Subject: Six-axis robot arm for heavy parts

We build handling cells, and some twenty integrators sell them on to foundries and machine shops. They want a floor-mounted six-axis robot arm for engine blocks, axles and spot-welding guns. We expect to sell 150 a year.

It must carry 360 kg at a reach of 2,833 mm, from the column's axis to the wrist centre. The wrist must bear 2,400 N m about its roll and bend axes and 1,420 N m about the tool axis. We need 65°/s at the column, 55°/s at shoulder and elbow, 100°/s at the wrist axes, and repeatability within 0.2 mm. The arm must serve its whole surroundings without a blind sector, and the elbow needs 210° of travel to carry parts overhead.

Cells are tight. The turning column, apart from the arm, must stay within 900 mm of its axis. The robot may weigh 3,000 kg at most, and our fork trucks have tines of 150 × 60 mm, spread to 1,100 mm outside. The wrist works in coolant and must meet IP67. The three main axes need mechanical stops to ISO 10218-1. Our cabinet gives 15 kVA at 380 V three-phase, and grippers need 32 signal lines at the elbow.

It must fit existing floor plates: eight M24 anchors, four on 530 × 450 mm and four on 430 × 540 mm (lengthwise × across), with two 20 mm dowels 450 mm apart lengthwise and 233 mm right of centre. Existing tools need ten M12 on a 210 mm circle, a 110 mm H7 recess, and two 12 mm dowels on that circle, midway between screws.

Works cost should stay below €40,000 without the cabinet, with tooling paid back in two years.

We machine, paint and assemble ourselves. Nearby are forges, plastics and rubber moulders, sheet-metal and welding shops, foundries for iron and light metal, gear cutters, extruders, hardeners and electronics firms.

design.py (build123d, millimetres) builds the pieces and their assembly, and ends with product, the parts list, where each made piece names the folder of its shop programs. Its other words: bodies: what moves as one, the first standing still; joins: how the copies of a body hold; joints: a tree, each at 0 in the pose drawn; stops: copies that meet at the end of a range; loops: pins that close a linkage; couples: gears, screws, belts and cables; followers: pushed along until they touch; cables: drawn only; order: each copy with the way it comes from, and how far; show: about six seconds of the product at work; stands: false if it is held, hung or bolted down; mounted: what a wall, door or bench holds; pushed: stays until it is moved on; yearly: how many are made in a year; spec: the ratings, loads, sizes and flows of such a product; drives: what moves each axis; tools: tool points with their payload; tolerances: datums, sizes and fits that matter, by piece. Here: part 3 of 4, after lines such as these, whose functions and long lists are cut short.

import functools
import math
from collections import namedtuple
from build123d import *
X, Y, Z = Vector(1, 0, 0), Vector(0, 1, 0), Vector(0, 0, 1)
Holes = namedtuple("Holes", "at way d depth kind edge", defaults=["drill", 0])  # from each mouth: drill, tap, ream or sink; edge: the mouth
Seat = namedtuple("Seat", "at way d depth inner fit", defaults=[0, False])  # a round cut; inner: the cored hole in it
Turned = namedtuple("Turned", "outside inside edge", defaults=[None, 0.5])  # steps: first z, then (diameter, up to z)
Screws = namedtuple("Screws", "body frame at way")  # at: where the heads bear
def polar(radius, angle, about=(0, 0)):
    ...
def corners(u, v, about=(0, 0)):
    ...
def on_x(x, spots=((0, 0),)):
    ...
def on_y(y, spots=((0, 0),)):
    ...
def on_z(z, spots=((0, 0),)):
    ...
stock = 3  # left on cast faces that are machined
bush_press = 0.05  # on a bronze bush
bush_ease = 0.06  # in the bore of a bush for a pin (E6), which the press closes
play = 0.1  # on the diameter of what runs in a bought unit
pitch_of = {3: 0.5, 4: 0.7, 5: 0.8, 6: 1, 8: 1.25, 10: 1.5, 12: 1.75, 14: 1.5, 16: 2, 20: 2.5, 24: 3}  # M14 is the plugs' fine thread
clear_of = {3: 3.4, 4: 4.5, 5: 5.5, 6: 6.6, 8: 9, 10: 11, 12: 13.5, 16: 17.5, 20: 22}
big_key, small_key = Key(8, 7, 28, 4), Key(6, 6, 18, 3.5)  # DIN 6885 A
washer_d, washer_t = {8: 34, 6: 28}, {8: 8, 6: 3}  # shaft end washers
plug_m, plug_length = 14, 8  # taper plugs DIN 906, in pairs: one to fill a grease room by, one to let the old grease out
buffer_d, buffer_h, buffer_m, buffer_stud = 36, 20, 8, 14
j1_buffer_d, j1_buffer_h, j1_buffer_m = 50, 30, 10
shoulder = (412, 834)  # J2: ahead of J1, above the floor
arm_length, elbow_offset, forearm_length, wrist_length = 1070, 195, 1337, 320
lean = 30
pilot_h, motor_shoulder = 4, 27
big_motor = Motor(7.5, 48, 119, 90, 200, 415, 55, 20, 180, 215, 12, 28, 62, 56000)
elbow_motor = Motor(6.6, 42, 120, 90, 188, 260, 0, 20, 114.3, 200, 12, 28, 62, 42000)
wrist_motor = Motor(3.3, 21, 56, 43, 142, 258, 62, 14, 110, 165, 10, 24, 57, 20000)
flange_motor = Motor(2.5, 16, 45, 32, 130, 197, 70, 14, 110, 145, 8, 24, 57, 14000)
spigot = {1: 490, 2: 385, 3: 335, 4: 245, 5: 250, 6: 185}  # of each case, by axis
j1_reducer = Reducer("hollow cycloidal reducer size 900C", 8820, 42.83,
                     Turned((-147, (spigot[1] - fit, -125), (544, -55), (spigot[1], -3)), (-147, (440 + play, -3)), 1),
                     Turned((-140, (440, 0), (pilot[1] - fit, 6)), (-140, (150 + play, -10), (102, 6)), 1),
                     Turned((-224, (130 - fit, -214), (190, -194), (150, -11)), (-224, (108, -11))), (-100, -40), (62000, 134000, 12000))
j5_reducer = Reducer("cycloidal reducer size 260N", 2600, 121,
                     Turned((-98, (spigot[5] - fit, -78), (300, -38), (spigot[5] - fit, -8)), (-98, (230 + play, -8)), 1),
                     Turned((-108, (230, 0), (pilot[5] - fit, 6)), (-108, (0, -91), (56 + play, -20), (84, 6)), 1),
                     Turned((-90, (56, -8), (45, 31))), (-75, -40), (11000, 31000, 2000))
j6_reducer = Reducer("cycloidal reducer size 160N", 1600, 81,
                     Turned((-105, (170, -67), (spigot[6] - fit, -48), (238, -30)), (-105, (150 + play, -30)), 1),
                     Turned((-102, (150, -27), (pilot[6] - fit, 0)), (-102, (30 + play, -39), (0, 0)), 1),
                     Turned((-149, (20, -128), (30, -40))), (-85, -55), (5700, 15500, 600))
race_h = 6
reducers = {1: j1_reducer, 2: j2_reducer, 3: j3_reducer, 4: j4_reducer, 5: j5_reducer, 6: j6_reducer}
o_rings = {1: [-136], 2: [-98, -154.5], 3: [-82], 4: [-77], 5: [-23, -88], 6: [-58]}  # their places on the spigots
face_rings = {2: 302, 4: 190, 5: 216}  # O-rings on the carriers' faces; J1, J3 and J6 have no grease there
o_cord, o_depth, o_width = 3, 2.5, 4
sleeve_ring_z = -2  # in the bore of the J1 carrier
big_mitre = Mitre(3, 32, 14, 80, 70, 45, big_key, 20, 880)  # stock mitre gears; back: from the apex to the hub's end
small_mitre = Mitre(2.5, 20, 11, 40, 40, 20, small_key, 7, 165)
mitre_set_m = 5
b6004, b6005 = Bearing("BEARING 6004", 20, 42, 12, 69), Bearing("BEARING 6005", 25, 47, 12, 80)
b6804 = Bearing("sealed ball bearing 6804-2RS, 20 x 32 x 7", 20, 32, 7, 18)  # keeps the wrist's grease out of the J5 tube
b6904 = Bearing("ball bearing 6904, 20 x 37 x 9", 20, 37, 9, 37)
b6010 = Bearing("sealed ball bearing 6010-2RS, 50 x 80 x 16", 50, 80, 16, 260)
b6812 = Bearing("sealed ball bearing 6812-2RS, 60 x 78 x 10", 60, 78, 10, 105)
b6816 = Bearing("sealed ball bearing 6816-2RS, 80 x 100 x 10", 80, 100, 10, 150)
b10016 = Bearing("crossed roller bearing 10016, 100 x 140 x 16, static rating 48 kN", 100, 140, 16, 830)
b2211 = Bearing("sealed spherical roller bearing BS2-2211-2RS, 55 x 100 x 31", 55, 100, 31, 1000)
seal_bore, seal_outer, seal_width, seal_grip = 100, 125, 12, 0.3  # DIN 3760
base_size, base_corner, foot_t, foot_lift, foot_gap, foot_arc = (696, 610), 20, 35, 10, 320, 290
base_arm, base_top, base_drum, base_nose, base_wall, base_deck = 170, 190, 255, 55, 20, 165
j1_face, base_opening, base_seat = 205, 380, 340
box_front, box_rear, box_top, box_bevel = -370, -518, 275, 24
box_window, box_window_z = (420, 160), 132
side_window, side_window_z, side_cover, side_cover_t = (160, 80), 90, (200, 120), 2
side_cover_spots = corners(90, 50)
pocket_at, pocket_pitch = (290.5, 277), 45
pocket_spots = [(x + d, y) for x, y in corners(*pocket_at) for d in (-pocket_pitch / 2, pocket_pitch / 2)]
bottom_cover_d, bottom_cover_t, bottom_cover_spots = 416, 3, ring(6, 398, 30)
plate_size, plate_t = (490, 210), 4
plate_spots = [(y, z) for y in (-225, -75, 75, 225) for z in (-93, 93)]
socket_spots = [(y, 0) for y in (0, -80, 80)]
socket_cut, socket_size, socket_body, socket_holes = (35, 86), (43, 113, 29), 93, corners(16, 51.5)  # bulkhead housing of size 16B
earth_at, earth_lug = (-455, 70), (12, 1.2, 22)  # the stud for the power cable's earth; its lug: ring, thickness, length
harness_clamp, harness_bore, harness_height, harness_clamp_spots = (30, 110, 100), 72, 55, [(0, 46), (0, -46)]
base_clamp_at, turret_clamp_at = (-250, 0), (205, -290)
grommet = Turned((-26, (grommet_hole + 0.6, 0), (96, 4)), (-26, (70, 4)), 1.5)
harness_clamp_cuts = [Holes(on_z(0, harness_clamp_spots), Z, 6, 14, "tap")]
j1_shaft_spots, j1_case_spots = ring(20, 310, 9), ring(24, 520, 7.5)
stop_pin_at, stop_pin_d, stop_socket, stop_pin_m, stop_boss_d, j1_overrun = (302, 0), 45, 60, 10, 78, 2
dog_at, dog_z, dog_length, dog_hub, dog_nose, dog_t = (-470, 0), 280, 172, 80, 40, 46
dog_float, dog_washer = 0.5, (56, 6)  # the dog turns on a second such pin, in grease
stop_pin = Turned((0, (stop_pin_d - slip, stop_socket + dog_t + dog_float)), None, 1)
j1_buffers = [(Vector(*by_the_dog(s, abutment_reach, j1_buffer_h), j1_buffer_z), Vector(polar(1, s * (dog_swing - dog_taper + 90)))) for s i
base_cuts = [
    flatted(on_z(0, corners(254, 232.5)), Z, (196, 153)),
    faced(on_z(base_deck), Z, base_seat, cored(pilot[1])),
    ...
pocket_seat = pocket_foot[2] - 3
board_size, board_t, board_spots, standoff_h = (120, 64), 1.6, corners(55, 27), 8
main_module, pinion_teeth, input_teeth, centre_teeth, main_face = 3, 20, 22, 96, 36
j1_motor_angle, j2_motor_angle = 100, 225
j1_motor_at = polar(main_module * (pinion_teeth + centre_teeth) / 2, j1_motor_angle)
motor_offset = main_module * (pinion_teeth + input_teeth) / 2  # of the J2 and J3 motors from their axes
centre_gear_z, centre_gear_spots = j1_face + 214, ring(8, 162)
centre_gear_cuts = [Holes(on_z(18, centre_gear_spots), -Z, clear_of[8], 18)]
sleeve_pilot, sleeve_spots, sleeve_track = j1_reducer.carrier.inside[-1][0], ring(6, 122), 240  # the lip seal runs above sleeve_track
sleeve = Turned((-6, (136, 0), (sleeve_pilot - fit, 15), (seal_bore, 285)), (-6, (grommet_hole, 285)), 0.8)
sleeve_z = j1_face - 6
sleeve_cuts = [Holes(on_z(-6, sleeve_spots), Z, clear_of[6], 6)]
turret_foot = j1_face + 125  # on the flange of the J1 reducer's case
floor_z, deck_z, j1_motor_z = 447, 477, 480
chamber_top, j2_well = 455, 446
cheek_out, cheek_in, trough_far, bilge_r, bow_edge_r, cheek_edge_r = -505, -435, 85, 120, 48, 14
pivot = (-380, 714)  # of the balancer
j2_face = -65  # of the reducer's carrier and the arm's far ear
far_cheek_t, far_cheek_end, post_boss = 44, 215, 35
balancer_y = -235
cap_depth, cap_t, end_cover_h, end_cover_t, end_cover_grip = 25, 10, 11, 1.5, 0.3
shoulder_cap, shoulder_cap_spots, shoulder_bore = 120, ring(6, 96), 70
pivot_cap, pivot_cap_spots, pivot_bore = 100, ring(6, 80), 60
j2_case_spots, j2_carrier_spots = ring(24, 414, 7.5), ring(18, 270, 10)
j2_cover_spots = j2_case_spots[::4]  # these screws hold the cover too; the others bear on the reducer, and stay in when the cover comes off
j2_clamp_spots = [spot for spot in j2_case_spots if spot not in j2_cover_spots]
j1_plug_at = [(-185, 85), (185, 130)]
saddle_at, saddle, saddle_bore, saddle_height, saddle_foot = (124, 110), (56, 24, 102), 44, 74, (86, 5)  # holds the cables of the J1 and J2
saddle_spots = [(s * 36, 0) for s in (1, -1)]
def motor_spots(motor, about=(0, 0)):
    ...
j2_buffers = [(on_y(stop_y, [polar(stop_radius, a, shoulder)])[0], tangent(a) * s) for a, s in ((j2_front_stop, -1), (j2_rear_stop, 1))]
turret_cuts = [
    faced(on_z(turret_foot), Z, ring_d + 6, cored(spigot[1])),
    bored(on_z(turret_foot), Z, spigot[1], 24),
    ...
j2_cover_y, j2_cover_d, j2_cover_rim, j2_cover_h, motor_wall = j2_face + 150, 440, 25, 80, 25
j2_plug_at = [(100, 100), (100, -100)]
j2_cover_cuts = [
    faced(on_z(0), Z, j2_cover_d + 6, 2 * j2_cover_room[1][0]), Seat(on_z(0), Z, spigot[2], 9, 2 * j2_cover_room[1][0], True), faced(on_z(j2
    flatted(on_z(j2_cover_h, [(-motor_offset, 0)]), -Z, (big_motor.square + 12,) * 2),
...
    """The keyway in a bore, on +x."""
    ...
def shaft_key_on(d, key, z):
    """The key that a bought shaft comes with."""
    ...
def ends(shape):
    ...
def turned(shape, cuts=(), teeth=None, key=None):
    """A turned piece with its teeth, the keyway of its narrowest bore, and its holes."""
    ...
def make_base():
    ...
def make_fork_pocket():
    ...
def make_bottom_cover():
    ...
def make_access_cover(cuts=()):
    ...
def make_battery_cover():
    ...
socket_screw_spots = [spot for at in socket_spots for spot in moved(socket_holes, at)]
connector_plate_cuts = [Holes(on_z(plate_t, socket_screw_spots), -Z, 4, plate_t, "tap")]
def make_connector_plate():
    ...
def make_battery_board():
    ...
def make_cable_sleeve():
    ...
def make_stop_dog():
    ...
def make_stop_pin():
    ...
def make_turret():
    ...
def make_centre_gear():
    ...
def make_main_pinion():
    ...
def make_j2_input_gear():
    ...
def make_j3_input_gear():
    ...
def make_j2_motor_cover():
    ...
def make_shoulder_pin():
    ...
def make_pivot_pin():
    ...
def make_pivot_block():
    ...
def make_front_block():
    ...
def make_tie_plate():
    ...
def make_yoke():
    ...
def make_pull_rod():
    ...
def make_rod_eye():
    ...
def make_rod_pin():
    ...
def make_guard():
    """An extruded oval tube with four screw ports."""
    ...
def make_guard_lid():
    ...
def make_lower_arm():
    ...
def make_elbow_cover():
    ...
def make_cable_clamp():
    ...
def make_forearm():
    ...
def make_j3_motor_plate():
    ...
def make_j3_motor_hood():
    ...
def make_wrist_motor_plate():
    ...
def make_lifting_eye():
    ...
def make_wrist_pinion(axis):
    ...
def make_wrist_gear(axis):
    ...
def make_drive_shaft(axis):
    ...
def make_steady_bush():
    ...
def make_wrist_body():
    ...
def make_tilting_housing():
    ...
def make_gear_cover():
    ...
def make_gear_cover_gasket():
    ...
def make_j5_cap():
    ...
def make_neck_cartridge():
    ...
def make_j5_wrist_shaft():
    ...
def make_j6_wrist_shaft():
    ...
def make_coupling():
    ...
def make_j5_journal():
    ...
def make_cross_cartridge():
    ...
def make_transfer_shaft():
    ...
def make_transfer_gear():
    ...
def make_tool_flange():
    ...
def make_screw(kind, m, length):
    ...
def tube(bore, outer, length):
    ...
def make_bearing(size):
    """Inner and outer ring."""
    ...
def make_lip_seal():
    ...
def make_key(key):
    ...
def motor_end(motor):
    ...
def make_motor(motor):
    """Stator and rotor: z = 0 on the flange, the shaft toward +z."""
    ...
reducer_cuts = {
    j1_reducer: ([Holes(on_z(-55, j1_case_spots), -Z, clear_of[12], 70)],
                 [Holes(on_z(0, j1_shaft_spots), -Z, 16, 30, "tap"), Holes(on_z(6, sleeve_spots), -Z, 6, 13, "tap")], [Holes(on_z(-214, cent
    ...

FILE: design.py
@functools.cache
def make_reducer(axis):
    """Case, carrier and input."""
    reducer = reducers[axis]
    case_cuts, carrier_cuts, input_cuts = reducer_cuts[reducer]
    z0, z1 = reducer.race
    core = reducer.case.inside[1][0] - play
    hub = next(d for d, _ in reducer.carrier.inside[1:] if d) - play
    with BuildPart() as case:
        spun(contour(reducer.case))
        drum((0, 0), core + 2 * race_h + play, Z, z0 - play / 2, z1 + play / 2, Mode.SUBTRACT)
        for z in o_rings[axis]:
            spun(rectangle((2 * o_depth, o_width), (spigot[axis] / 2, z)), mode=Mode.SUBTRACT)
        machine(case_cuts)
    with BuildPart() as carrier:
        spun(contour(reducer.carrier))
        spun([(core / 2 - 1, z0), (core / 2 + race_h, z0), (core / 2 + race_h, z1), (core / 2 - 1, z1)])
        drum((0, 0), hub + 2 * race_h + play, Z, z0 - play / 2, z1 + play / 2, Mode.SUBTRACT)
        if axis in face_rings:
            spun(rectangle((o_width, 2 * o_depth), (face_rings[axis] / 2, 0)), mode=Mode.SUBTRACT)
        if reducer is j1_reducer:
            spun(rectangle((2 * o_depth, o_width), (sleeve_pilot / 2, sleeve_ring_z)), mode=Mode.SUBTRACT)
        machine(carrier_cuts)
    with BuildPart() as shaft:
        spun(contour(reducer.input))
        spun([(hub / 2 - 1, z0), (hub / 2 + race_h, z0), (hub / 2 + race_h, z1), (hub / 2 - 1, z1)])
        if reducer is j5_reducer:
            shaft_key_on(big_mitre.bore, big_key, j5_face + j5_shaft_key)
        elif reducer is j6_reducer:
            shaft_key_on(small_mitre.bore, small_key, cross_x + mitre_key - j6_face)
        elif reducer is not j1_reducer:
            start, (bore, end) = reducer.input.inside[:2]
            broach(bore, big_key, start, end)
        machine(input_cuts)
    return case.part, carrier.part, shaft.part


def mitre_cuts(mitre):
    return [Holes(on_z(mitre.back - mitre.set_in, [(-mitre.hub / 2, 0)]), X, mitre_set_m, (mitre.hub - mitre.bore) / 2 + 0.5, "tap")]


@functools.cache
def make_mitre(mitre):
    """A straight mitre gear: the apex at the origin, the hub toward +z."""
    m, pitch, root2 = mitre.module, mitre.module * mitre.count / 2, math.sqrt(2)
    small = 1 - mitre.face / (pitch * root2)
    cone = lambda h, k=1: (k * (pitch + h / root2), k * (pitch - h / root2))  # h above the pitch circle, on the back cone
    heel, toe = cone(-1.9 * m), cone(-1.9 * m, small)

    def gap(k):
        def point(radius, angle):
            r, z = cone(radius - pitch * root2)
            return Vector(*polar(k * r * pitch / z, angle * root2), k * pitch)
        return tooth_gap(m, mitre.count * root2, point)

    with BuildPart() as gear:
        step = mitre.bore / 2 + (5 if mitre is big_mitre else 1.8)
        spun([(mitre.bore / 2, toe[1]), toe, cone(m, small), cone(m), heel, (mitre.hub / 2, heel[1]), (mitre.hub / 2, mitre.back - 1), (step, mitre.back - 1), (step, mitre.back), (mitre.bore / 2, mitre.back)])
        with PolarLocations(0, mitre.count):
            add(Solid.make_loft([gap(0.85 * small), gap(1.12)], True), mode=Mode.SUBTRACT)
        broach(mitre.bore, mitre.key, 0, mitre.back)
        machine(mitre_cuts(mitre))
    return gear.part


spring_length = front_block_x - spring_nose
spring_body_cuts, spring_rod_cuts = [Holes(on_z(spring_length), -Z, 10, 18, "tap")], [Holes(on_z(0), Z, 10, 18, "tap")]


def make_gas_spring():
    """Cylinder, from its nose; piston rod, from its tip."""
    guide, bore, piston = 50, 60, 30
    body = Turned((0, (spring_d, spring_length)), (0, (spring_rod_d + play, guide), (bore + play, guide + stroke + piston), (0, spring_length)), 1)
    return turned(body, spring_body_cuts), turned(Turned((0, (spring_rod_d, guide + stroke), (bore, guide + stroke + piston)), None, 1), spring_rod_cuts)


def make_pivot_bush():
    bore, outer, length, collar, t = pivot_bush
    return turned(Turned((-t, (collar, 0), (outer + bush_press, length)), (-t, (bore + bush_ease, length))))


def make_bush(bore, outer, length):
    return turned(Turned((0, (outer + bush_press, length)), (0, (bore, length))))


def make_o_ring(bore):
    with BuildPart() as seal:
        Torus((bore + o_cord) / 2, o_cord / 2)
    return seal.part


def make_end_cover(d):
    """A rubber-coated steel cup: z = 0 on its rim."""
    return turned(Turned((0, (d + end_cover_grip, end_cover_h)), (0, (d - 2 * end_cover_t, end_cover_h - end_cover_t), (0, end_cover_h))))


def make_buffer(d, height, m):
    return turned(Turned((-buffer_stud, (m, 0), (d, height)), None, 1))


def make_grease_plug():
    with BuildPart() as plug:
        spun(contour(Turned((-plug_length, (plug_m, 0)))))
        with BuildSketch():
            RegularPolygon(plug_m / 4, 6, major_radius=False)
        extrude(amount=-plug_length / 2, mode=Mode.SUBTRACT)
    return plug.part


def make_socket():
    """A rectangular bulkhead connector: z = 0 on the plate."""
    with BuildPart() as socket:
        prism(rectangle(socket_size[:2]), Z, 0, 4, 4)
        prism(rectangle((socket_size[0], socket_body)), Z, 4, socket_size[2], 4)
        prism(rectangle((socket_cut[0] - 2, socket_cut[1] - 2)), Z, -22, 0, 3)
        prism(rectangle((socket_cut[0], socket_cut[1])), Z, 14, socket_size[2], 3, Mode.SUBTRACT)
        drum(socket_holes, clear_of[4], Z, 0, 4, Mode.SUBTRACT)
    return socket.part


def make_junction_box():
    """z = 0 on its feet."""
    with BuildPart() as box:
        prism(rectangle(junction_size[:2]), Z, 0, 4, 6)
        prism(rectangle((junction_size[0], junction_pitch - 16)), Z, 4, junction_size[2], 6)
        mouth = -junction_size[0] / 2 - gripper_socket_length
        drum(gripper_socket_at, gripper_socket_d, X, mouth, 0)
        drum(gripper_socket_at, gripper_socket_d - 6, X, mouth, mouth + 12, Mode.SUBTRACT)
        drum(junction_feet, clear_of[6], Z, 0, 4, Mode.SUBTRACT)
    return box.part


def make_harness_clamp():
    """z = 0 on its foot; the cables run along x."""
    with BuildPart() as clamp:
        prism(rectangle(harness_clamp[1:], (0, harness_clamp[2] / 2)), X, -harness_clamp[0] / 2, harness_clamp[0] / 2, 4)
        drum((0, harness_height), harness_bore, X, -harness_clamp[0], harness_clamp[0], Mode.SUBTRACT)
        machine(harness_clamp_cuts)
    return clamp.part


def make_saddle_clamp(size, bore, height):
    """z = 0 on its feet; the cables run along y."""
    with BuildPart() as clamp:
        prism(rectangle((saddle_foot[0], size[1])), Z, 0, saddle_foot[1], 4)
        prism(rectangle(size[:2]), Z, saddle_foot[1], size[2], 2)
        drum((0, height), bore, Y, -size[1], size[1], Mode.SUBTRACT)
        drum(saddle_spots, clear_of[6], Z, 0, saddle_foot[1], Mode.SUBTRACT)
    return clamp.part


def make_earth_lug():
    """A ring terminal; its barrel points along +x."""
    d, t, length = earth_lug
    with BuildPart() as lug:
        prism(oval((length, d), ((length - d) / 2, 0)), Z, 0, t)
        drum((0, d / 4 + 0.5), d / 2, X, d - 2, length)
        drum((0, 0), 6.4, Z, 0, t, Mode.SUBTRACT)
    return lug.part


def make_pinion_washer():
    return turned(Turned((0, (washer_d[8], washer_t[8]))), [Holes(on_z(washer_t[8]), -Z, 8, washer_t[8], "sink")])


def make_lock_nut():
    """ISO 7040 M6."""
    with BuildPart() as nut:
        with BuildSketch():
            RegularPolygon(5, 6, major_radius=False)
        extrude(amount=5.2)
        spun(to_axis([(4.7, 5.2), (4, 7)]))
        drum((0, 0), 6, Z, 0, 7, Mode.SUBTRACT)
    return nut.part


def make_standoff():
    return tube(3, 4.2, standoff_h + side_cover_t)


# ================================================================ where everything lies
def place(frame, at, way, spin=0):
    return frame * plane(at, way).location * Rot(0, 0, spin)


def world(frame, point=(0, 0, 0)):
    return [round(v, 3) for v in (frame * Pos(point)).position]


def heading(frame, way):
    return [round(v, 6) for v in (frame * Pos(way)).position - frame.position]


def in_mesh(toward, driver, follower, spin=0):
    """The spin that turns a gap of the follower to a tooth of the driver; toward: the line of their centres."""
    return toward + 180 + 180 / follower + (toward - spin) * driver / follower


FLOOR = Location()
J2 = Pos(shoulder[0], 0, shoulder[1])
J2_DRIVE = J2 * Rot(0, 180 - j2_motor_angle, 0)
ARM = J2 * Rot(0, -lean, 0)
FORE = ARM * Pos(0, 0, arm_length)
TUBE = place(FORE, (0, 0, elbow_offset), X)
WRIST = FORE * Pos(forearm_length, 0, elbow_offset)
NECK = place(WRIST, (0, 0, 0), X)
BALANCER = Pos(pivot[0], balancer_y, pivot[1]) * Rot(0, -balancer_tilt, 0)

pocket_places = [Pos(x, y, foot_t) * Rot(0, 0, 180 * (y < 0)) for x, y in corners(*pocket_at)]
bottom_cover_place = place(FLOOR, (0, 0, foot_lift), -Z)
access_place, battery_place = [place(FLOOR, (0, s * (base_size[1] / 2 + side_cover_t), side_window_z), -s * Y) for s in (-1, 1)]
board_place = battery_place * Pos(0, 0, side_cover_t + standoff_h)
plate_place = place(FLOOR, (box_rear, 0, box_window_z), -X)
dog_place, j1_buffer_places = Pos(*dog_at, dog_z), [place(FLOOR, at, -way) for at, way in j1_buffers]
stop_pin_places = [dog_place * Pos(0, 0, -stop_socket), place(FLOOR, (*stop_pin_at, turret_foot + stop_socket), -Z)]
stop_pin_end = ends(stop_pin)[1]
harness_clamp_places = [Pos(*base_clamp_at, foot_lift + base_wall), Pos(*turret_clamp_at, deck_z), place(ARM, on_y(j2_face - disc_t, [disc_clamp_at])[0], -Y, disc_clamp_angle)]
grommet_places = [Pos(0, 0, sleeve_z + ends(sleeve)[1]), place(ARM, (arm_port[0], grommet_y, arm_port[1]), Y)]
saddle_place, earth_place = Pos(*saddle_at, deck_z), Pos(*earth_at, foot_lift + base_wall)
reducer_place = {1: place(FLOOR, (0, 0, j1_face), -Z), 2: place(J2, (0, j2_face, 0), -Y), 3: place(FORE, (0, j3_face, 0), -Y),
                 4: NECK * Pos(0, 0, wrist_rear), 5: place(WRIST, (0, j5_face, 0), -Y), 6: NECK * Pos(0, 0, j6_face)}
motors = {1: big_motor, 2: big_motor, 3: elbow_motor, **wrist_motors}
motor_place = {1: place(FLOOR, (*j1_motor_at, j1_motor_z), -Z), 2: place(J2_DRIVE, (-motor_offset, j2_motor_y, 0), -Y), 3: place(FORE, (-motor_offset, j3_motor_y, 0), -Y),
               **{j: TUBE * Pos(*at, wrist_motor_x) for j, at in wrist_motor_at.items()}}
stator_place = {j: motor_place[j] * Rot(0, 0, turn) for j, turn in {1: 90, 2: -90, 3: -90, 4: 0, 5: 0, 6: 90}.items()}
rotor_spin = {1: -in_mesh(j1_motor_angle, centre_teeth, pinion_teeth), 2: -in_mesh(180, input_teeth, pinion_teeth), 3: -in_mesh(180, input_teeth, pinion_teeth),
              **{j: in_mesh(wrist_motor_angle[j], *wrist_pairs[j][::-1]) for j in wrist_pairs}}
rotor_place = {j: motor_place[j] * Rot(0, 0, rotor_spin[j]) for j in motors}
pinion_top = {j: motor_shoulder + main_face if j < 4 else pinion_end[j] - wrist_motor_x for j in motors}
input_place = {2: place(J2_DRIVE, (0, j2_input_y, 0), Y), 3: place(FORE, (0, j3_input_y, 0), Y)}
j2_cover_place, j3_plate_place, hood_place = place(J2_DRIVE, (0, j2_cover_y, 0), Y), place(FORE, (0, j3_plate_y, 0), Y), place(FORE, (0, j3_motor_y, 0), Y)
shoulder_pin_place = place(J2, (0, cheek_out + cap_depth, 0), Y)
pivot_pin_places = [place(FLOOR, (pivot[0], y, pivot[1]), way) for y, way in ((cheek_out + cap_depth, Y), (post_boss - cap_depth, -Y))]
end_cover_places = [place(p, (0, 0, -cap_t), -Z) for p in (shoulder_pin_place, *pivot_pin_places)]
tie_places = [place(BALANCER, (0, 0, s * block_h / 2), s * Z) for s in (1, -1)]
guard_place, yoke_place = place(BALANCER, (-block_t / 2, 0, 0), -X), place(BALANCER, (yoke_x, 0, 0), -X)
eye_place = place(BALANCER, (pin_x, 0, 0), -Y)
rod_pin_place = place(ARM, (crank_at[0], rod_pin_y, crank_at[1]), Y)
elbow_cover_place = place(FORE, (0, hub_floor, 0), -Y)
clamp_place = elbow_cover_place * Pos(*clamp_at, elbow_cover_t) * Rot(0, 0, clamp_angle)
motor_plate_place = TUBE * Pos(0, 0, wrist_motor_x)
junction_place = place(FORE, (*junction_at, elbow_offset + gearbox_bottom), -Z)
loop_clamp_places = [place(ARM, on_y(arm_clamp_y, [arm_clamp_at])[0], Y, -90 - arm_clamp_angle), place(FORE, on_x(fore_clamp_x, [fore_clamp_at])[0], -X, 180)]
gear_cover_place, j5_cap_place = place(WRIST, (0, case_out - gasket_squeezed, 0), -Y), place(WRIST, (0, j5_cap_y, 0), Y)
flange_place = NECK * Pos(0, 0, wrist_length)
journal_place, cross_place = place(WRIST, (0, 0, 0), -Y), place(WRIST, (cross_x, 0, 0), -Y)
centre_spin = 180 / small_mitre.count
cross_spin = in_mesh(0, transfer_teeth, transfer_teeth, centre_spin)
transfer_places = [journal_place * Rot(0, 0, centre_spin), cross_place * Rot(0, 0, cross_spin)]
j5_input_spin, j6_input_spin = 180 / big_mitre.count, centre_spin - cross_spin
big_mitre_places = [place(WRIST, (0, 0, 0), -X), place(WRIST, (0, 0, 0), Y, j5_input_spin)]
small_mitre_places = [big_mitre_places[0], *transfer_places, place(WRIST, (cross_x, 0, 0), X, j6_input_spin)]
big_key_places = [*[input_place[j] * Pos(input_cuts[0].d / 2, 0, input_cuts[0].z) for j in (2, 3)],
                  *[TUBE * Pos(shaft_d[j] / 2, 0, x) for j in (4, 5) for x in shaft_keys[j]], NECK * Pos(big_mitre.bore / 2, 0, j5_shaft_key)]
small_key_places = [frame * Pos(shaft_d[6] / 2, 0, z) for frame, row in ((TUBE, shaft_keys[6]), (NECK, j6_shaft_keys), *[(p, transfer_keys) for p in transfer_places]) for z in row]
bearing_places = {
    b6005: [j2_cover_place * Pos(0, 0, j2_cover_h - motor_wall), j3_plate_place],
    b2211: [place(J2, (0, ear_out, 0), Y)],
    b6816: [TUBE * Pos(0, 0, gearbox_front)],
    b6812: [TUBE * Pos(0, 0, gear_span[4][0])],
    b6004: [TUBE * Pos(0, 0, shaft_span[6][0]), *[p * Pos(0, 0, z) for p in (journal_place, cross_place) for z in (small_mitre.back, -case_floor - b6004.width)]],
    b6010: [NECK * Pos(0, 0, x) for x in (cartridge_rear, -big_mitre.back - b6010.width)],
    b6804: [NECK * Pos(0, 0, cartridge_rear)],
    b6904: [NECK * Pos(0, 0, j5_nose - b6904.width)],
    b10016: [journal_place * Pos(0, 0, -case_floor - journal_collar - b10016.width)],
}
dowel_places = [*[TUBE * Pos(*spot, fore_rear - 11) for spot in motor_plate_dowels], *[place(FORE, p, Y) for p in on_y(j3_plate_y - 13, j3_plate_dowels)]]
seal_places = [place(FLOOR, (0, 0, chamber_top + seal_width), -Z), journal_place * Pos(0, 0, 1 - case_in)]
buffer_places = [place(frame, at, -way) for frame, pair in ((FLOOR, j2_buffers), (FORE, j3_buffers)) for at, way in pair]
plug_places = [*[Pos(*at, deck_z) for at in j1_plug_at], *[j2_cover_place * Pos(*at, j2_cover_h - stock) for at in j2_plug_at],
               *[place(FORE, at, Y) for at in on_y(gearbox_half, gearbox_plug_at) + on_y(j3_ring_back, j3_plug_at)],
               place(WRIST, (neck_boss[0], neck_boss[1], 0), -Y), j5_cap_place * Pos(0, 0, j5_cap_h), *[place(WRIST, at[0], -way) for at, way in j6_plugs]]
# name: bore, places
o_ring_places = {**{f"J{j} O-ring": (spigot[j] - 2 * o_depth, [reducer_place[j] * Pos(0, 0, z) for z in row]) for j, row in o_rings.items()},
                 **{f"J{j} face O-ring": (d - o_cord, [reducer_place[j] * Pos(0, 0, o_cord / 2 - o_depth)]) for j, d in face_rings.items()},
                 "Sleeve O-ring": (sleeve_pilot + 2 * (o_depth - o_cord), [reducer_place[1] * Pos(0, 0, sleeve_ring_z)])}
stator_body = {j: "turret" if j < 3 else "forearm" for j in motors}


def motor_screws(*axes):
    return [Screws(stator_body[j], motor_place[j], on_z(-motors[j].flange, motor_spots(motors[j])), Z) for j in axes]


def pinion_screws(*axes):
    return [Screws(f"J{j} rotor", rotor_place[j], on_z(pinion_top[j] + washer_t[8]), -Z) for j in axes]


def set_screw(body, frame, z, bore, length):
    return Screws(body, frame, on_z(z, [(-bore / 2 - length, 0)]), X)


# Cap screws are of class 12.9. Those that bear on aluminium or on a motor's flange are tightened to a third of their full torque.
# name: standard, thread, length, and the groups in which they go in
fasteners = {
    "J1 shaft screw": ("ISO4762", 16, 65, [Screws("base", FLOOR, on_z(base_deck, j1_shaft_spots), Z)]),
    "J1 case screw": ("ISO4762", 12, 90, [Screws("turret", reducer_place[1], on_z(-55, j1_case_spots), -Z)]),
    "Centre gear screw": ("ISO4762", 8, 30, [Screws("J1 input", Pos(0, 0, centre_gear_z), centre_gear_cuts[0].at, -Z)]),
    "Sleeve screw": ("ISO4762", 6, 16, [Screws("base", Pos(0, 0, sleeve_z), sleeve_cuts[0].at, Z)]),
    "Cover screw": ("ISO7380", 6, 12, [Screws("base", bottom_cover_place, on_z(bottom_cover_t, bottom_cover_spots), -Z), Screws("base", plate_place, on_z(plate_t, plate_spots), -Z),
                                       *[Screws("base", p, on_z(0, side_cover_spots), Z) for p in (access_place, battery_place)],
                                       Screws("forearm", junction_place, on_z(4, junction_feet), -Z), Screws("turret", saddle_place, on_z(saddle_foot[1], saddle_spots), -Z),
                                       *[Screws(b, p, on_z(saddle_foot[1], saddle_spots), -Z) for b, p in zip(("lower arm", "forearm"), loop_clamp_places)]]),
    "Stop pin screw with thread lock": ("ISO4762", stop_pin_m, 130, [Screws("base", stop_pin_places[0], on_z(stop_pin_end + dog_washer[1]), -Z),
                                                                     Screws("turret", stop_pin_places[1], on_z(stop_pin_end), -Z)]),
    "Socket screw": ("ISO4762", 4, 8, [Screws("base", plate_place, on_z(plate_t + 4, socket_screw_spots), -Z)]),
    "Board screw": ("ISO4762", 3, 6, [Screws("base", board_place, on_z(board_t, board_spots), -Z)]),
    "Base floor screw": ("ISO7380", 6, 30, [Screws("base", harness_clamp_places[0], on_z(-base_wall, harness_clamp_spots), Z), Screws("base", earth_place, on_z(-base_wall), Z)]),
    "Turret clamp screw": ("ISO7380", 6, 40, [Screws("turret", harness_clamp_places[1], on_z(floor_z - deck_z, harness_clamp_spots), Z)]),
    "Arm clamp screw with thread lock": ("ISO7380", 6, 55, [Screws("lower arm", harness_clamp_places[2], on_z(-disc_t, harness_clamp_spots), Z)]),
    "Pocket screw": ("ISO4762", 16, 60, [Screws("base", FLOOR, on_z(foot_t + pocket_seat, pocket_spots), -Z)]),
    "Main motor screw": ("ISO4762", 12, 35, motor_screws(1, 2, 3)),
    "Pinion screw with thread lock": ("ISO10642", 8, 30, pinion_screws(1, 2, 3, 6)),
    "J5 pinion screw with thread lock": ("ISO10642", 8, 60, pinion_screws(5)),
    "J4 pinion screw with thread lock": ("ISO10642", 8, 100, pinion_screws(4)),
    "J2 carrier screw": ("ISO4762", 16, 140, [Screws("lower arm", reducer_place[2] * Rot(0, 0, lean), on_z(-115, j2_carrier_spots), Z)]),
    "J2 case screw": ("ISO4762", 12, 60, [Screws("turret", j2_cover_place, on_z(0, j2_clamp_spots), -Z)]),
    "J2 cover screw": ("ISO4762", 12, 80, [Screws("turret", j2_cover_place, on_z(j2_cover_rim - 5, j2_cover_spots), -Z)]),
    "Pin cap screw": ("ISO4762", 8, 25, [Screws("turret", shoulder_pin_place, on_z(-cap_t, shoulder_cap_spots), Z), *[Screws("turret", p, on_z(-cap_t, pivot_cap_spots), Z) for p in pivot_pin_places]]),
    "Tie screw": ("ISO10642", 12, 35, [Screws("balancer", p, tie_cuts[0].at, -Z) for p in tie_places]),
    "Guard screw": ("ISO4762", guard_m, 220, [Screws("balancer", guard_place, on_z(guard_length + guard_lid_t, guard_spots), -Z)]),
    "Spring base screw": ("ISO4762", 10, 55, [Screws("balancer", BALANCER, on_x(front_block_x + front_block_t - 20, spring_spots), -X)]),
    "Spring tip screw": ("ISO4762", 10, 40, [Screws("pull rod", yoke_place, on_z(yoke_t - yoke_sunk, spring_spots), -Z)]),
    "Yoke screw with thread lock": ("ISO4762", 20, 55, [Screws("pull rod", yoke_place, on_z(yoke_t - yoke_sunk), -Z)]),
    "Rod pin screw": ("ISO4762", 6, 20, [Screws("lower arm", rod_pin_place, rod_pin_cuts[0].at, Z)]),
    "J3 carrier screw": ("ISO4762", 16, 60, [Screws("lower arm", FORE, on_y(hub_web, j3_carrier_spots), Y)]),
    "J3 case screw": ("ISO4762", 12, 55, [Screws("forearm", reducer_place[3], on_z(-35, j3_case_spots), -Z)]),
    "Elbow cover screw": ("ISO10642", 6, 20, [Screws("lower arm", elbow_cover_place, elbow_cover_cuts[0].at, -Z)]),
    "Clamp screw": ("ISO4762", 8, 20, [Screws("lower arm", clamp_place, on_z(clamp_bar[2] - clamp_sunk, clamp_spots), -Z)]),
    "J3 plate screw": ("ISO4762", 8, 30, [Screws("forearm", j3_plate_place, on_z(motor_wall - 9, j3_plate_spots), -Z)]),
    "Hood screw": ("ISO4762", 6, 20, [Screws("forearm", hood_place, on_z(hood_flange_t, hood_spots), -Z)]),
    "Motor plate screw": ("ISO4762", 10, 40, [Screws("forearm", motor_plate_place, on_z(11, motor_plate_spots), Z)]),
    "Wrist motor screw": ("ISO4762", 10, 25, motor_screws(4, 5)),
    "J6 motor screw": ("ISO4762", 8, 25, motor_screws(6)),
    "Lifting eye screw": ("ISO4762", 12, 40, [Screws("forearm", FORE, on_z(eye_lug_top + lift_eye_foot[2], lift_eye_spots), -Z)]),
    "Gear set screw with thread lock": ("ISO4026", gear_set_m, 8, [set_screw(f"J{j} shaft", TUBE, gear_set[j][0], shaft_d[j], 8) for j in wrist_pairs]),

    "Small set screw with thread lock": ("ISO4026", mitre_set_m, 6, [
        *[set_screw(b, p, big_mitre.back - big_mitre.set_in, big_mitre.bore, 6) for b, p in zip(("J5 shaft", "J5 input"), big_mitre_places)],
        *[set_screw(b, p, small_mitre.back - small_mitre.set_in, small_mitre.bore, 6) for b, p in zip(("J6 shaft", "centre shaft", "cross shaft", "J6 input"), small_mitre_places)],
        set_screw("J6 shaft", NECK, coupling_set, shaft_d[6], 6), set_screw("J5 shaft", TUBE, steady_x, steady.outside[1][0], 6)]),
    "J4 case screw": ("ISO4762", 10, 50, [Screws("forearm", reducer_place[4], on_z(-33, j4_case_spots), -Z)]),
    "J4 carrier screw": ("ISO4762", 12, 65, [Screws("wrist", WRIST, on_x(wrist_flange_front - 13, j4_carrier_spots), -X)]),
    "Cartridge screw": ("ISO4762", 6, 20, [Screws("wrist", NECK, cartridge_cuts[0].at, Z)]),
    "Journal screw": ("ISO4762", 8, 45, [Screws("wrist", journal_place, on_z(-case_floor - 12, journal_spots), -Z)]),
    "Gear case screw": ("ISO10642", 5, 16, [Screws("tilting housing", cross_place, cross_cartridge_cuts[0].at, -Z), Screws("tilting housing", gear_cover_place, gear_cover_cuts[0].at, -Z)]),
    "Transfer screw with thread lock": ("ISO4762", 6, 16, [Screws(b, p, on_z(transfer_span[1] + washer_t[6]), -Z) for b, p in zip(("centre shaft", "cross shaft"), transfer_places)]),
    "J5 carrier screw": ("ISO4762", 12, 110, [Screws("wrist", reducer_place[5], on_z(-93, j5_carrier_spots), Z)]),
    "J5 case screw": ("ISO4762", 10, 55, [Screws("tilting housing", j5_cap_place, on_z(0, j5_clamp_spots), -Z)]),
    "J5 cap screw": ("ISO4762", 10, 70, [Screws("tilting housing", j5_cap_place, on_z(j5_cap_rim - 15, j5_cap_spots), -Z)]),
    "J6 case screw": ("ISO4762", 8, 35, [Screws("tilting housing", reducer_place[6], on_z(-30, j6_case_spots), -Z)]),
    "Flange screw": ("ISO4762", 8, 30, [Screws("flange", flange_place, flange_cuts[2].at, -Z)]),
}


def screwed(name):
    kind, m, length, groups = fasteners[name]
    return [place(g.frame, p, -g.way) * make_screw(kind, m, length) for g in groups for p in g.at]


def sealed(name):
    bore, places = o_ring_places[name]
    return [p * make_o_ring(bore) for p in places]


def rings(size, which):
    return [p * make_bearing(size)[which] for p in bearing_places[size]]


if __name__ == "__main__":
    fork_pocket, main_pinion_piece, tie_plate, pivot_pin_piece = make_fork_pocket(), make_main_pinion(), make_tie_plate(), make_pivot_pin()
    transfer_shaft, transfer_gear_piece, lip_seal, grease_plug = make_transfer_shaft(), make_transfer_gear(), make_lip_seal(), make_grease_plug()
    buffer, j1_buffer = make_buffer(buffer_d, buffer_h, buffer_m), make_buffer(j1_buffer_d, j1_buffer_h, j1_buffer_m)
    socket, standoff, collar_bush, guide_bush, dowel = make_socket(), make_standoff(), make_pivot_bush(), make_bush(*rod_bush), turned(Turned((0, (8, 24)), None, 0.8))
    pinion_washer, transfer_washer = make_pinion_washer(), tube(clear_of[6], washer_d[6], washer_t[6])
    cylinder, piston_rod = make_gas_spring()
    assembly = Compound(children=[
        FLOOR * make_base(),  # Base-1
        *[p * fork_pocket for p in pocket_places],  # Fork pocket
        bottom_cover_place * make_bottom_cover(),  # Bottom cover-1
        access_place * make_access_cover(),  # Access cover-1
        battery_place * make_battery_cover(),  # Battery cover-1
        *[battery_place * Pos(spot) * standoff for spot in board_spots],  # Standoff
        board_place * make_battery_board(),  # Battery board-1
        plate_place * make_connector_plate(),  # Connector plate-1
        plate_place * Pos(*socket_spots[0], plate_t) * socket,  # Power socket-1
        plate_place * Pos(*socket_spots[1], plate_t) * socket,  # Encoder socket-1
        plate_place * Pos(*socket_spots[2], plate_t) * socket,  # User socket-1
        *[p * make_harness_clamp() for p in harness_clamp_places],  # Harness clamp
        earth_place * make_earth_lug(),  # Earth lug-1
        earth_place * Pos(0, 0, earth_lug[1]) * make_lock_nut(),  # Earth nut-1
        saddle_place * make_saddle_clamp(saddle, saddle_bore, saddle_height),  # Saddle clamp-1
        dog_place * make_stop_dog(),  # Stop dog-1
        *[p * make_stop_pin() for p in stop_pin_places],  # Stop pin
        stop_pin_places[0] * Pos(0, 0, stop_pin_end) * tube(clear_of[stop_pin_m], *dog_washer),  # Dog washer-1
        *[p * j1_buffer for p in j1_buffer_places],  # J1 buffer
        Pos(0, 0, sleeve_z) * make_cable_sleeve(),  # Cable sleeve-1
        reducer_place[1] * make_reducer(1)[0],  # J1 reducer case-1
        reducer_place[1] * make_reducer(1)[1],  # J1 reducer carrier-1
        reducer_place[1] * make_reducer(1)[2],  # J1 reducer input-1
        Pos(0, 0, centre_gear_z) * make_centre_gear(),  # Centre gear-1
        FLOOR * make_turret(),  # Turret-1
        *[stator_place[j] * make_motor(big_motor)[0] for j in (1, 2)],  # Main motor stator
        *[rotor_place[j] * make_motor(big_motor)[1] for j in (1, 2)],  # Main motor rotor
        *[rotor_place[j] * Pos(0, 0, motor_shoulder) * main_pinion_piece for j in (1, 2, 3)],  # Main pinion
        *[rotor_place[j] * Pos(0, 0, pinion_top[j]) * pinion_washer for j in motors],  # Pinion washer
        reducer_place[2] * make_reducer(2)[0],  # J2 reducer case-1
        reducer_place[2] * Rot(0, 0, lean) * make_reducer(2)[1],  # J2 reducer carrier-1
        place(J2_DRIVE, (0, j2_face, 0), -Y) * make_reducer(2)[2],  # J2 reducer input-1
        input_place[2] * make_j2_input_gear(),  # J2 input gear-1
        j2_cover_place * make_j2_motor_cover(),  # J2 motor cover-1
        shoulder_pin_place * make_shoulder_pin(),  # Shoulder pin-1
        *[p * pivot_pin_piece for p in pivot_pin_places],  # Pivot pin
        end_cover_places[0] * make_end_cover(shoulder_cap),  # Shoulder end cover-1
        *[p * make_end_cover(pivot_cap) for p in end_cover_places[1:]],  # Pivot end cover
        BALANCER * make_pivot_block(),  # Pivot block-1
        BALANCER * Pos(front_block_x, 0, 0) * make_front_block(),  # Front block-1
        *[p * tie_plate for p in tie_places],  # Tie plate
        *[place(BALANCER, (0, s * frame_half, 0), -s * Y) * collar_bush for s in (-1, 1)],  # Pivot bush
        *[place(BALANCER, (x, 0, 0), X) * guide_bush for x in (spring_nose, front_block_x + front_block_t - rod_bush[2])],  # Rod bush
        *[place(BALANCER, p, X) * cylinder for p in on_x(spring_nose, spring_spots)],  # Gas spring cylinder
        *[place(BALANCER, p, X) * piston_rod for p in on_x(yoke_x, spring_spots)],  # Gas spring piston rod
        guard_place * make_guard(),  # Balancer guard-1
        guard_place * Pos(0, 0, guard_length) * make_guard_lid(),  # Guard lid-1
        yoke_place * make_yoke(),  # Yoke-1
        place(BALANCER, (yoke_x, 0, 0), X) * make_pull_rod(),  # Pull rod-1
        place(BALANCER, (pin_x - eye_neck + stud_half, 0, 0), X) * turned(Turned((-2 * stud_half, (stud_m, 0)), None, 1)),  # Rod stud-1
        eye_place * make_rod_eye(),  # Rod eye-1
        eye_place * Pos(0, 0, -eye_w / 2) * make_bush(eye_bush[0] + bush_ease, *eye_bush[1:]),  # Eye bush-1
        rod_pin_place * make_rod_pin(),  # Rod pin-1
        ARM * make_lower_arm(),  # Lower arm-1
        *[p * turned(grommet) for p in grommet_places],  # Grommet
        elbow_cover_place * make_elbow_cover(),  # Elbow cover-1
        clamp_place * make_cable_clamp(),  # Dress pack clamp-1
        reducer_place[3] * make_reducer(3)[0],  # J3 reducer case-1
        reducer_place[3] * make_reducer(3)[1],  # J3 reducer carrier-1
        reducer_place[3] * make_reducer(3)[2],  # J3 reducer input-1
        input_place[3] * make_j3_input_gear(),  # J3 input gear-1
        FORE * make_forearm(),  # Forearm-1
        j3_plate_place * make_j3_motor_plate(),  # J3 motor plate-1
        stator_place[3] * make_motor(elbow_motor)[0],  # J3 motor stator-1
        rotor_place[3] * make_motor(elbow_motor)[1],  # J3 motor rotor-1
        hood_place * make_j3_motor_hood(),  # J3 motor hood-1
        FORE * Pos(lift_eye_at[0], eye_y, eye_lug_top) * make_lifting_eye(),  # Lifting eye-1
        junction_place * make_junction_box(),  # Distribution box-1
        *[p * make_saddle_clamp(loop_clamp, loop_bore, loop_height) for p in loop_clamp_places],  # Loop clamp
        motor_plate_place * make_wrist_motor_plate(),  # Wrist motor plate-1
        *[p * dowel for p in dowel_places],  # Dowel
        *[stator_place[j] * make_motor(wrist_motor)[0] for j in (4, 5)],  # Wrist motor stator
        *[rotor_place[j] * make_motor(wrist_motor)[1] for j in (4, 5)],  # Wrist motor rotor
        stator_place[6] * make_motor(flange_motor)[0],  # J6 motor stator-1
        rotor_place[6] * make_motor(flange_motor)[1],  # J6 motor rotor-1
        rotor_place[4] * Pos(0, 0, -wrist_motor_x) * make_wrist_pinion(4),  # J4 pinion-1
        rotor_place[5] * Pos(0, 0, -wrist_motor_x) * make_wrist_pinion(5),  # J5 pinion-1
        rotor_place[6] * Pos(0, 0, -wrist_motor_x) * make_wrist_pinion(6),  # J6 pinion-1
        TUBE * make_wrist_gear(4),  # J4 gear-1
        TUBE * make_wrist_gear(5),  # J5 gear-1
        TUBE * make_wrist_gear(6),  # J6 gear-1
        TUBE * make_drive_shaft(4),  # J4 drive tube-1
        TUBE * make_drive_shaft(5),  # J5 drive tube-1
        TUBE * make_drive_shaft(6),  # J6 drive shaft-1
        TUBE * Pos(0, 0, thrust_x) * tube(*thrust_bearing),  # Thrust bearing-1
        TUBE * Pos(0, 0, steady_x) * make_steady_bush(),  # Steady bush-1
        reducer_place[4] * make_reducer(4)[0],  # J4 reducer case-1
        reducer_place[4] * make_reducer(4)[1],  # J4 reducer carrier-1
        reducer_place[4] * make_reducer(4)[2],  # J4 reducer input-1
        WRIST * make_wrist_body(),  # Wrist body-1
        NECK * make_neck_cartridge(),  # Neck cartridge-1
        NECK * make_j5_wrist_shaft(),  # J5 wrist shaft-1
        NECK * make_j6_wrist_shaft(),  # J6 wrist shaft-1
        NECK * make_coupling(),  # J6 coupling-1
        *[p * make_mitre(big_mitre) for p in big_mitre_places],  # J5 mitre gear
        *[p * make_mitre(small_mitre) for p in small_mitre_places],  # J6 mitre gear
        journal_place * make_j5_journal(),  # J5 journal-1
        cross_place * make_cross_cartridge(),  # Cross cartridge-1
        *[p * transfer_shaft for p in transfer_places],  # Transfer shaft
        *[p * transfer_gear_piece for p in transfer_places],  # Transfer gear
        *[p * Pos(0, 0, transfer_span[1]) * transfer_washer for p in transfer_places],  # Transfer washer
        WRIST * make_tilting_housing(),  # Tilting housing-1
        gear_cover_place * Pos(0, 0, -(gasket_t + gasket_squeezed) / 2) * make_gear_cover_gasket(),  # Gear cover gasket-1
        gear_cover_place * make_gear_cover(),  # Gear cover-1
        reducer_place[5] * make_reducer(5)[0],  # J5 reducer case-1
        reducer_place[5] * make_reducer(5)[1],  # J5 reducer carrier-1
        reducer_place[5] * Rot(0, 0, -j5_input_spin) * make_reducer(5)[2],  # J5 reducer input-1
        j5_cap_place * make_j5_cap(),  # J5 cap-1
        reducer_place[6] * make_reducer(6)[0],  # J6 reducer case-1
        reducer_place[6] * make_reducer(6)[1],  # J6 reducer carrier-1
        reducer_place[6] * Rot(0, 0, j6_input_spin) * make_reducer(6)[2],  # J6 reducer input-1
        flange_place * make_tool_flange(),  # Tool flange-1
        *[p * make_key(big_key) for p in big_key_places],  # Large key
        *[p * make_key(small_key) for p in small_key_places],  # Small key
        *[p * lip_seal for p in seal_places],  # Lip seal
        *sealed("J1 O-ring"),  # J1 O-ring
        *sealed("J2 O-ring"),  # J2 O-ring
        *sealed("J3 O-ring"),  # J3 O-ring
        *sealed("J4 O-ring"),  # J4 O-ring
        *sealed("J5 O-ring"),  # J5 O-ring
        *sealed("J6 O-ring"),  # J6 O-ring
        *sealed("J2 face O-ring"),  # J2 face O-ring
        *sealed("J4 face O-ring"),  # J4 face O-ring
        *sealed("J5 face O-ring"),  # J5 face O-ring
        *sealed("Sleeve O-ring"),  # Sleeve O-ring
        *[p * buffer for p in buffer_places],  # Stop buffer
        *[p * grease_plug for p in plug_places],  # Grease plug
        *rings(b6005, 0),  # Input bearing inner
        *rings(b6005, 1),  # Input bearing outer
        *rings(b2211, 0),  # Shoulder bearing inner
        *rings(b2211, 1),  # Shoulder bearing outer
        *rings(b6816, 0),  # J4 gear bearing inner
        *rings(b6816, 1),  # J4 gear bearing outer
        *rings(b6812, 0),  # J5 gear bearing inner
        *rings(b6812, 1),  # J5 gear bearing outer
        *rings(b6004, 0),  # J6 shaft bearing inner
        *rings(b6004, 1),  # J6 shaft bearing outer
        *rings(b6010, 0),  # Neck bearing inner
        *rings(b6010, 1),  # Neck bearing outer
        *rings(b6804, 0),  # Inner neck bearing inner
        *rings(b6804, 1),  # Inner neck bearing outer
        *rings(b6904, 0),  # Mitre bearing inner
        *rings(b6904, 1),  # Mitre bearing outer
        *rings(b10016, 0),  # J5 support bearing inner
        *rings(b10016, 1),  # J5 support bearing outer
        *screwed("J1 shaft screw"),  # J1 shaft screw
        *screwed("J1 case screw"),  # J1 case screw
        *screwed("Centre gear screw"),  # Centre gear screw
        *screwed("Sleeve screw"),  # Sleeve screw
        *screwed("Cover screw"),  # Cover screw
        *screwed("Stop pin screw with thread lock"),  # Stop pin screw with thread lock
        *screwed("Socket screw"),  # Socket screw
        *screwed("Board screw"),  # Board screw
        *screwed("Base floor screw"),  # Base floor screw
        *screwed("Turret clamp screw"),  # Turret clamp screw
        *screwed("Arm clamp screw with thread lock"),  # Arm clamp screw with thread lock
        *screwed("Pocket screw"),  # Pocket screw
        *screwed("Main motor screw"),  # Main motor screw
        *screwed("Pinion screw with thread lock"),  # Pinion screw with thread lock
        *screwed("J5 pinion screw with thread lock"),  # J5 pinion screw with thread lock
        *screwed("J4 pinion screw with thread lock"),  # J4 pinion screw with thread lock
        *screwed("J2 carrier screw"),  # J2 carrier screw
        *screwed("J2 case screw"),  # J2 case screw
        *screwed("J2 cover screw"),  # J2 cover screw
        *screwed("Pin cap screw"),  # Pin cap screw
        *screwed("Tie screw"),  # Tie screw
        *screwed("Guard screw"),  # Guard screw
        *screwed("Spring base screw"),  # Spring base screw
        *screwed("Spring tip screw"),  # Spring tip screw
        *screwed("Yoke screw with thread lock"),  # Yoke screw with thread lock
        *screwed("Rod pin screw"),  # Rod pin screw
        *screwed("J3 carrier screw"),  # J3 carrier screw
        *screwed("J3 case screw"),  # J3 case screw
        *screwed("Elbow cover screw"),  # Elbow cover screw
        *screwed("Clamp screw"),  # Clamp screw
        *screwed("J3 plate screw"),  # J3 plate screw
        *screwed("Hood screw"),  # Hood screw
        *screwed("Motor plate screw"),  # Motor plate screw
        *screwed("Wrist motor screw"),  # Wrist motor screw
        *screwed("J6 motor screw"),  # J6 motor screw
        *screwed("Lifting eye screw"),  # Lifting eye screw
        *screwed("Gear set screw with thread lock"),  # Gear set screw with thread lock
        *screwed("Small set screw with thread lock"),  # Small set screw with thread lock
        *screwed("J4 case screw"),  # J4 case screw
        *screwed("J4 carrier screw"),  # J4 carrier screw
        *screwed("Cartridge screw"),  # Cartridge screw
        *screwed("Journal screw"),  # Journal screw
        *screwed("Gear case screw"),  # Gear case screw
        *screwed("Transfer screw with thread lock"),  # Transfer screw with thread lock
        *screwed("J5 carrier screw"),  # J5 carrier screw
        *screwed("J5 case screw"),  # J5 case screw
        *screwed("J5 cap screw"),  # J5 cap screw
        *screwed("J6 case screw"),  # J6 case screw
        *screwed("Flange screw"),  # Flange screw
    ])


# ================================================================ the product
def copies(name, *numbers):
    return [f"{name}-{n}" for n in numbers or (1,)]


def screw_copies(name, group=0):
    counts = [len(g.at) for g in fasteners[name][3]]
    return copies(name, *range(sum(counts[:group]) + 1, sum(counts[:group + 1]) + 1))


def threads(*cut_lists):
    return [{"male": False, "d": c.d, "pitch": pitch_of[c.d], "from": list(p), "to": list(p + c.way * c.depth)}
            for cuts in cut_lists for c in cuts if isinstance(c, Holes) and c.kind == "tap" for p in c.at]


def male(d, start, end):
    return [{"male": True, "d": d, "pitch": pitch_of[d], "from": [0, 0, start], "to": [0, 0, end]}]


def fits(cuts):
    """The bores that are held to H7 on the size as drawn."""
    return {"features": [{"at": list(p + c.way * c.depth / 2), "d": c.d, "size": "H7"} for c in cuts if isinstance(c, Seat) and c.fit for p in c.at]}


def made(name, material, finish, cuts=()):
    return {name: {"folder": name.lower().replace(" ", "_"), "material": material, "finish": finish, **({"threads": threads(cuts)} if threads(cuts) else {})}}


def bought(name, what, finish, grams, listed=(), material="steel"):
    return {name: {"bought": what, "finish": finish, "material": material, "grams": grams, **({"threads": list(listed)} if listed else {})}}


red, black, bright, dark = "#c23b43 paint", "#1b1b1d paint", "steel", "blackened steel"
iron, plate_steel, gear_steel, tough_steel, shaft_steel = "ductile iron", "structural steel S355", "case-hardening steel 16MnCr5", "alloy steel 42CrMo4", "hardened shaft steel"
bearing_names = {b6005: "Input bearing", b2211: "Shoulder bearing", b6816: "J4 gear bearing", b6812: "J5 gear bearing", b6004: "J6 shaft bearing", b6010: "Neck bearing",
                 b6804: "Inner neck bearing", b6904: "Mitre bearing", b10016: "J5 support bearing"}
# each bearing's shaft and housing: (copy, body)
bearing_seats = {
    b6005: [(("J2 input gear-1", "J2 input"), ("J2 motor cover-1", "turret")), (("J3 input gear-1", "J3 input"), ("J3 motor plate-1", "forearm"))],
    b2211: [(("Shoulder pin-1", "turret"), ("Lower arm-1", "lower arm"))],
    b6816: [(("J4 gear-1", "J4 shaft"), ("Forearm-1", "forearm"))],
    b6812: [(("J5 gear-1", "J5 shaft"), ("J4 gear-1", "J4 shaft"))],
    b6004: [(("J6 drive shaft-1", "J6 shaft"), ("Wrist motor plate-1", "forearm")), *[(("Transfer shaft-1", "centre shaft"), ("J5 journal-1", "wrist"))] * 2,
            *[(("Transfer shaft-2", "cross shaft"), ("Cross cartridge-1", "tilting housing"))] * 2],
    b6010: [(("J5 wrist shaft-1", "J5 shaft"), ("Neck cartridge-1", "wrist"))] * 2,
    **{size: [(("J6 wrist shaft-1", "J6 shaft"), ("J5 wrist shaft-1", "J5 shaft"))] for size in (b6804, b6904)},
    b10016: [(("J5 journal-1", "wrist"), ("Tilting housing-1", "tilting housing"))],
}
seated_rings = [(f"{bearing_names[size]} {side}-{k + 1}", *seat) for size, seats in bearing_seats.items() for k, pair in enumerate(seats) for side, seat in zip(("inner", "outer"), pair)]
floating_seats = ("Shoulder pin-1", "J2 motor cover-1", "J3 motor plate-1", "Wrist motor plate-1")
motor_copies = {1: ("Main motor", 1), 2: ("Main motor", 2), 3: ("J3 motor", 1), 4: ("Wrist motor", 1), 5: ("Wrist motor", 2), 6: ("J6 motor", 1)}
stator, rotor = [{j: f"{name} {part}-{n}" for j, (name, n) in motor_copies.items()} for part in ("stator", "rotor")]
pinion = {j: f"Main pinion-{j}" if j < 4 else f"J{j} pinion-1" for j in motors}

pieces = {
    **made("Base", iron, black, base_cuts), **made("Fork pocket", iron, black), **made("Bottom cover", "steel DC01", black), **made("Access cover", "steel DC01", black),
    **made("Battery cover", "steel DC01", black), **made("Connector plate", "mild steel S235", black, connector_plate_cuts), **made("Battery board", "FR4", "green"),
    **made("Stop dog", plate_steel, dark), **made("Stop pin", tough_steel, dark),
    **made("Cable sleeve", "steel C45", bright), **made("Centre gear", tough_steel, bright), **made("Turret", iron, red, turret_cuts), **made("Main pinion", gear_steel, bright),
    **made("J2 input gear", gear_steel, bright), **made("J3 input gear", gear_steel, bright), **made("J2 motor cover", "aluminium A356", red, j2_cover_cuts),
    **made("Shoulder pin", tough_steel, dark), **made("Pivot pin", tough_steel, dark), **made("Pivot block", plate_steel, red, pivot_block_cuts),
    **made("Front block", plate_steel, red, front_block_cuts), **made("Tie plate", plate_steel, red), **made("Balancer guard", "aluminium 6063-T6", red),
    **made("Guard lid", "aluminium 5052-H32", red), **made("Yoke", tough_steel, dark), **made("Pull rod", shaft_steel, "chrome", rod_cuts), **made("Rod eye", tough_steel, dark, eye_cuts),
    **made("Rod pin", tough_steel, dark), **made("Lower arm", iron, red, arm_cuts), **made("Elbow cover", "aluminium 5052-H32", red, elbow_cover_cuts),
    **made("Dress pack clamp", "aluminium 6061-T6", black), **made("Forearm", iron, red, forearm_cuts), **made("J3 motor plate", "steel C45", red, j3_plate_cuts),
    **made("J3 motor hood", "aluminium A356", red), **made("Lifting eye", plate_steel, red), **made("Wrist motor plate", "steel C45", red, motor_plate_cuts),
    **{k: v for j in wrist_pairs for k, v in (made(f"J{j} pinion", gear_steel, bright) | made(f"J{j} gear", gear_steel, bright, wrist_gear_cuts[j])).items()},
    **made("J4 drive tube", plate_steel, bright), **made("J5 drive tube", plate_steel, bright, shaft_cuts[5]), **made("J6 drive shaft", shaft_steel, bright),
    **made("Steady bush", "sintered bronze", "bronze"), **made("Gear cover gasket", "rubber NBR", "black rubber"),
    **made("Wrist body", iron, red, wrist_cuts), **made("Neck cartridge", "steel C45", bright), **made("J5 wrist shaft", tough_steel, bright), **made("J6 wrist shaft", shaft_steel, bright),
    **made("J6 coupling", "steel C45", bright, coupling_cuts), **made("J5 journal", tough_steel, bright), **made("Cross cartridge", "steel C45", bright),
    **made("Transfer shaft", shaft_steel, bright, transfer_cuts), **made("Transfer gear", gear_steel, bright), **made("Tilting housing", iron, red, tilt_cuts),
    **made("Gear cover", "aluminium 5052-H32", red), **made("J5 cap", "aluminium A356", red, j5_cap_cuts), **made("Tool flange", tough_steel, dark, flange_cuts),
    **bought("Power socket", "bulkhead connector size 16B, 12 poles of 40 A 690 V, 20 of 16 A and earth, keyed", "grey aluminium", 450, material="aluminium"),
    **bought("Encoder socket", "bulkhead connector size 16B, 72 poles, shielded, keyed", "grey aluminium", 400, material="aluminium"),

    **bought("User socket", "bulkhead connector size 16B, 40 poles, keyed", "grey aluminium", 380, material="aluminium"),
    **bought("Distribution box", "motor and encoder distribution box with cable glands, keyed plugs and a 41-pole round gripper socket with cap and mating plug, 40 A, IP65", black, 1150, material="aluminium"),
    **bought("Gas spring cylinder", "nitrogen gas spring 32 kN rising to 48 kN, stroke 175", black, 10500, threads(spring_body_cuts)),
    **bought("Gas spring piston rod", "nitrogen gas spring 32 kN rising to 48 kN, stroke 175", "chrome", 3200, threads(spring_rod_cuts)),
    **bought("Pivot bush", "flanged bronze bush with graphite plugs 50 x 56 x 40, bore E6", "bronze", 210, material="bronze"),
    **bought("Rod bush", "bronze bush with graphite plugs 40 x 46 x 50", "bronze", 175, material="bronze"),
    **bought("Eye bush", "bronze bush with graphite plugs 40 x 46 x 60, bore E6", "bronze", 215, material="bronze"),
    **bought("Rod stud", "stud M24 x 64, 10.9, thread lock", dark, 220, male(stud_m, -2 * stud_half, 0)),
    **bought("J5 mitre gear", "mitre gear module 3, 32 teeth, case-hardened and ground", bright, big_mitre.grams, threads(mitre_cuts(big_mitre))),
    **bought("J6 mitre gear", "mitre gear module 2.5, 20 teeth, case-hardened and ground", bright, small_mitre.grams, threads(mitre_cuts(small_mitre))),
    **bought("Thrust bearing", "needle roller thrust bearing AXK 2542 with two washers AS 2542, 25 x 42 x 4", bright, 21),
    **bought("Large key", "parallel key DIN 6885 A 8 x 7 x 28", bright, 12), **bought("Small key", "parallel key DIN 6885 A 6 x 6 x 18", bright, 5),
    **bought("Pinion washer", "countersunk shaft end washer 9 x 34 x 8", dark, 51), **bought("Transfer washer", "shaft end washer 6.6 x 28 x 3", dark, 14),
    **bought("Lip seal", "radial shaft seal DIN 3760 100 x 125 x 12", "black rubber", 70, material="rubber FKM"),
    **bought("Stop buffer", "polyurethane buffer 36 x 20 with M8 stud", "black rubber", 45, male(buffer_m, 0, -buffer_stud), "TPU"),
    **bought("J1 buffer", "polyurethane buffer 50 x 30 with M10 stud, 90 Shore A", "black rubber", 115, male(j1_buffer_m, 0, -buffer_stud), "TPU"),
    **bought("Dog washer", "shaft end washer 11 x 56 x 6", dark, 112),
    **bought("Grease plug", "taper plug DIN 906 M14 x 1.5 with thread sealant", dark, 7, male(plug_m, 0, -plug_length)),
    **bought("Shoulder end cover", "end cover 120 x 11, rubber on a steel cup", red, 180, material="rubber NBR"),
    **bought("Pivot end cover", "end cover 100 x 11, rubber on a steel cup", red, 125, material="rubber NBR"),
    **bought("Harness clamp", "split cable clamp with rubber liner and M6 brass inserts, for bundles to 72", "black plastic", 240, threads(harness_clamp_cuts), "PA6-GF30"),
    **bought("Saddle clamp", "split cable clamp with feet and rubber liner, for bundles to 44", "black plastic", 110, material="PA6-GF30"),
    **bought("Loop clamp", "low split cable clamp with feet and rubber liner, for bundles to 38", "black plastic", 45, material="PA6-GF30"),
    **bought("Grommet", "cable grommet for a hole of 84, bore 70", "black rubber", 60, material="rubber NBR"),
    **bought("Earth lug", "ring terminal M6 for 6 mm2, tinned copper", bright, 3, material="copper"),
    **{name: {"bought": f"ORING {bore:g}x{o_cord}"} for name, (bore, _) in o_ring_places.items()},
    "Earth nut": {"bought": "ISO7040 M6"}, "Standoff": {"bought": "STANDOFF M3x10"}, "Dowel": {"bought": "ISO2338 8x24"},
    **{name: {"bought": f"{kind} M{m}x{length}", "finish": dark} for name, (kind, m, length, _) in fasteners.items()},
}
for name in ("Elbow cover screw", "Tie screw", "Hood screw", "Gear case screw", "Guard screw", "Lifting eye screw", "J4 carrier screw", "J5 cap screw"):
    pieces[name]["finish"] = red  # painted over after fitting
for size, name in bearing_names.items():
    for side, share in (("inner", 0.4), ("outer", 0.6)):
        pieces |= {f"{name} {side}": {"bought": size.name}} if size.name.startswith("BEARING") else bought(f"{name} {side}", size.name, bright, round(share * size.grams))
for j, reducer in reducers.items():
    for part, grams, cuts in zip(("case", "carrier", "input"), reducer.grams, reducer_cuts[reducer]):
        pieces |= bought(f"J{j} reducer {part}", f"{reducer.name}, {reducer.rated} N m at 15 rpm, ratio {reducer.ratio}",
                         bright if part == "input" else red if j in (3, 5) else black, grams, threads(cuts))
for j, (name, _) in motor_copies.items():
    motor = motors[j]
    rating = f"AC servomotor {motor.kw} kW {motor.rated} N m, peak {motor.peak} N m, 3000 rpm at most, brake {motor.brake} N m 24 V, absolute encoder, thermal protector"
    pieces |= bought(f"{name} stator", rating, black, round(0.72 * motor.grams))
    pieces |= bought(f"{name} rotor", rating, bright, round(0.28 * motor.grams), threads(motor_end(motor)))
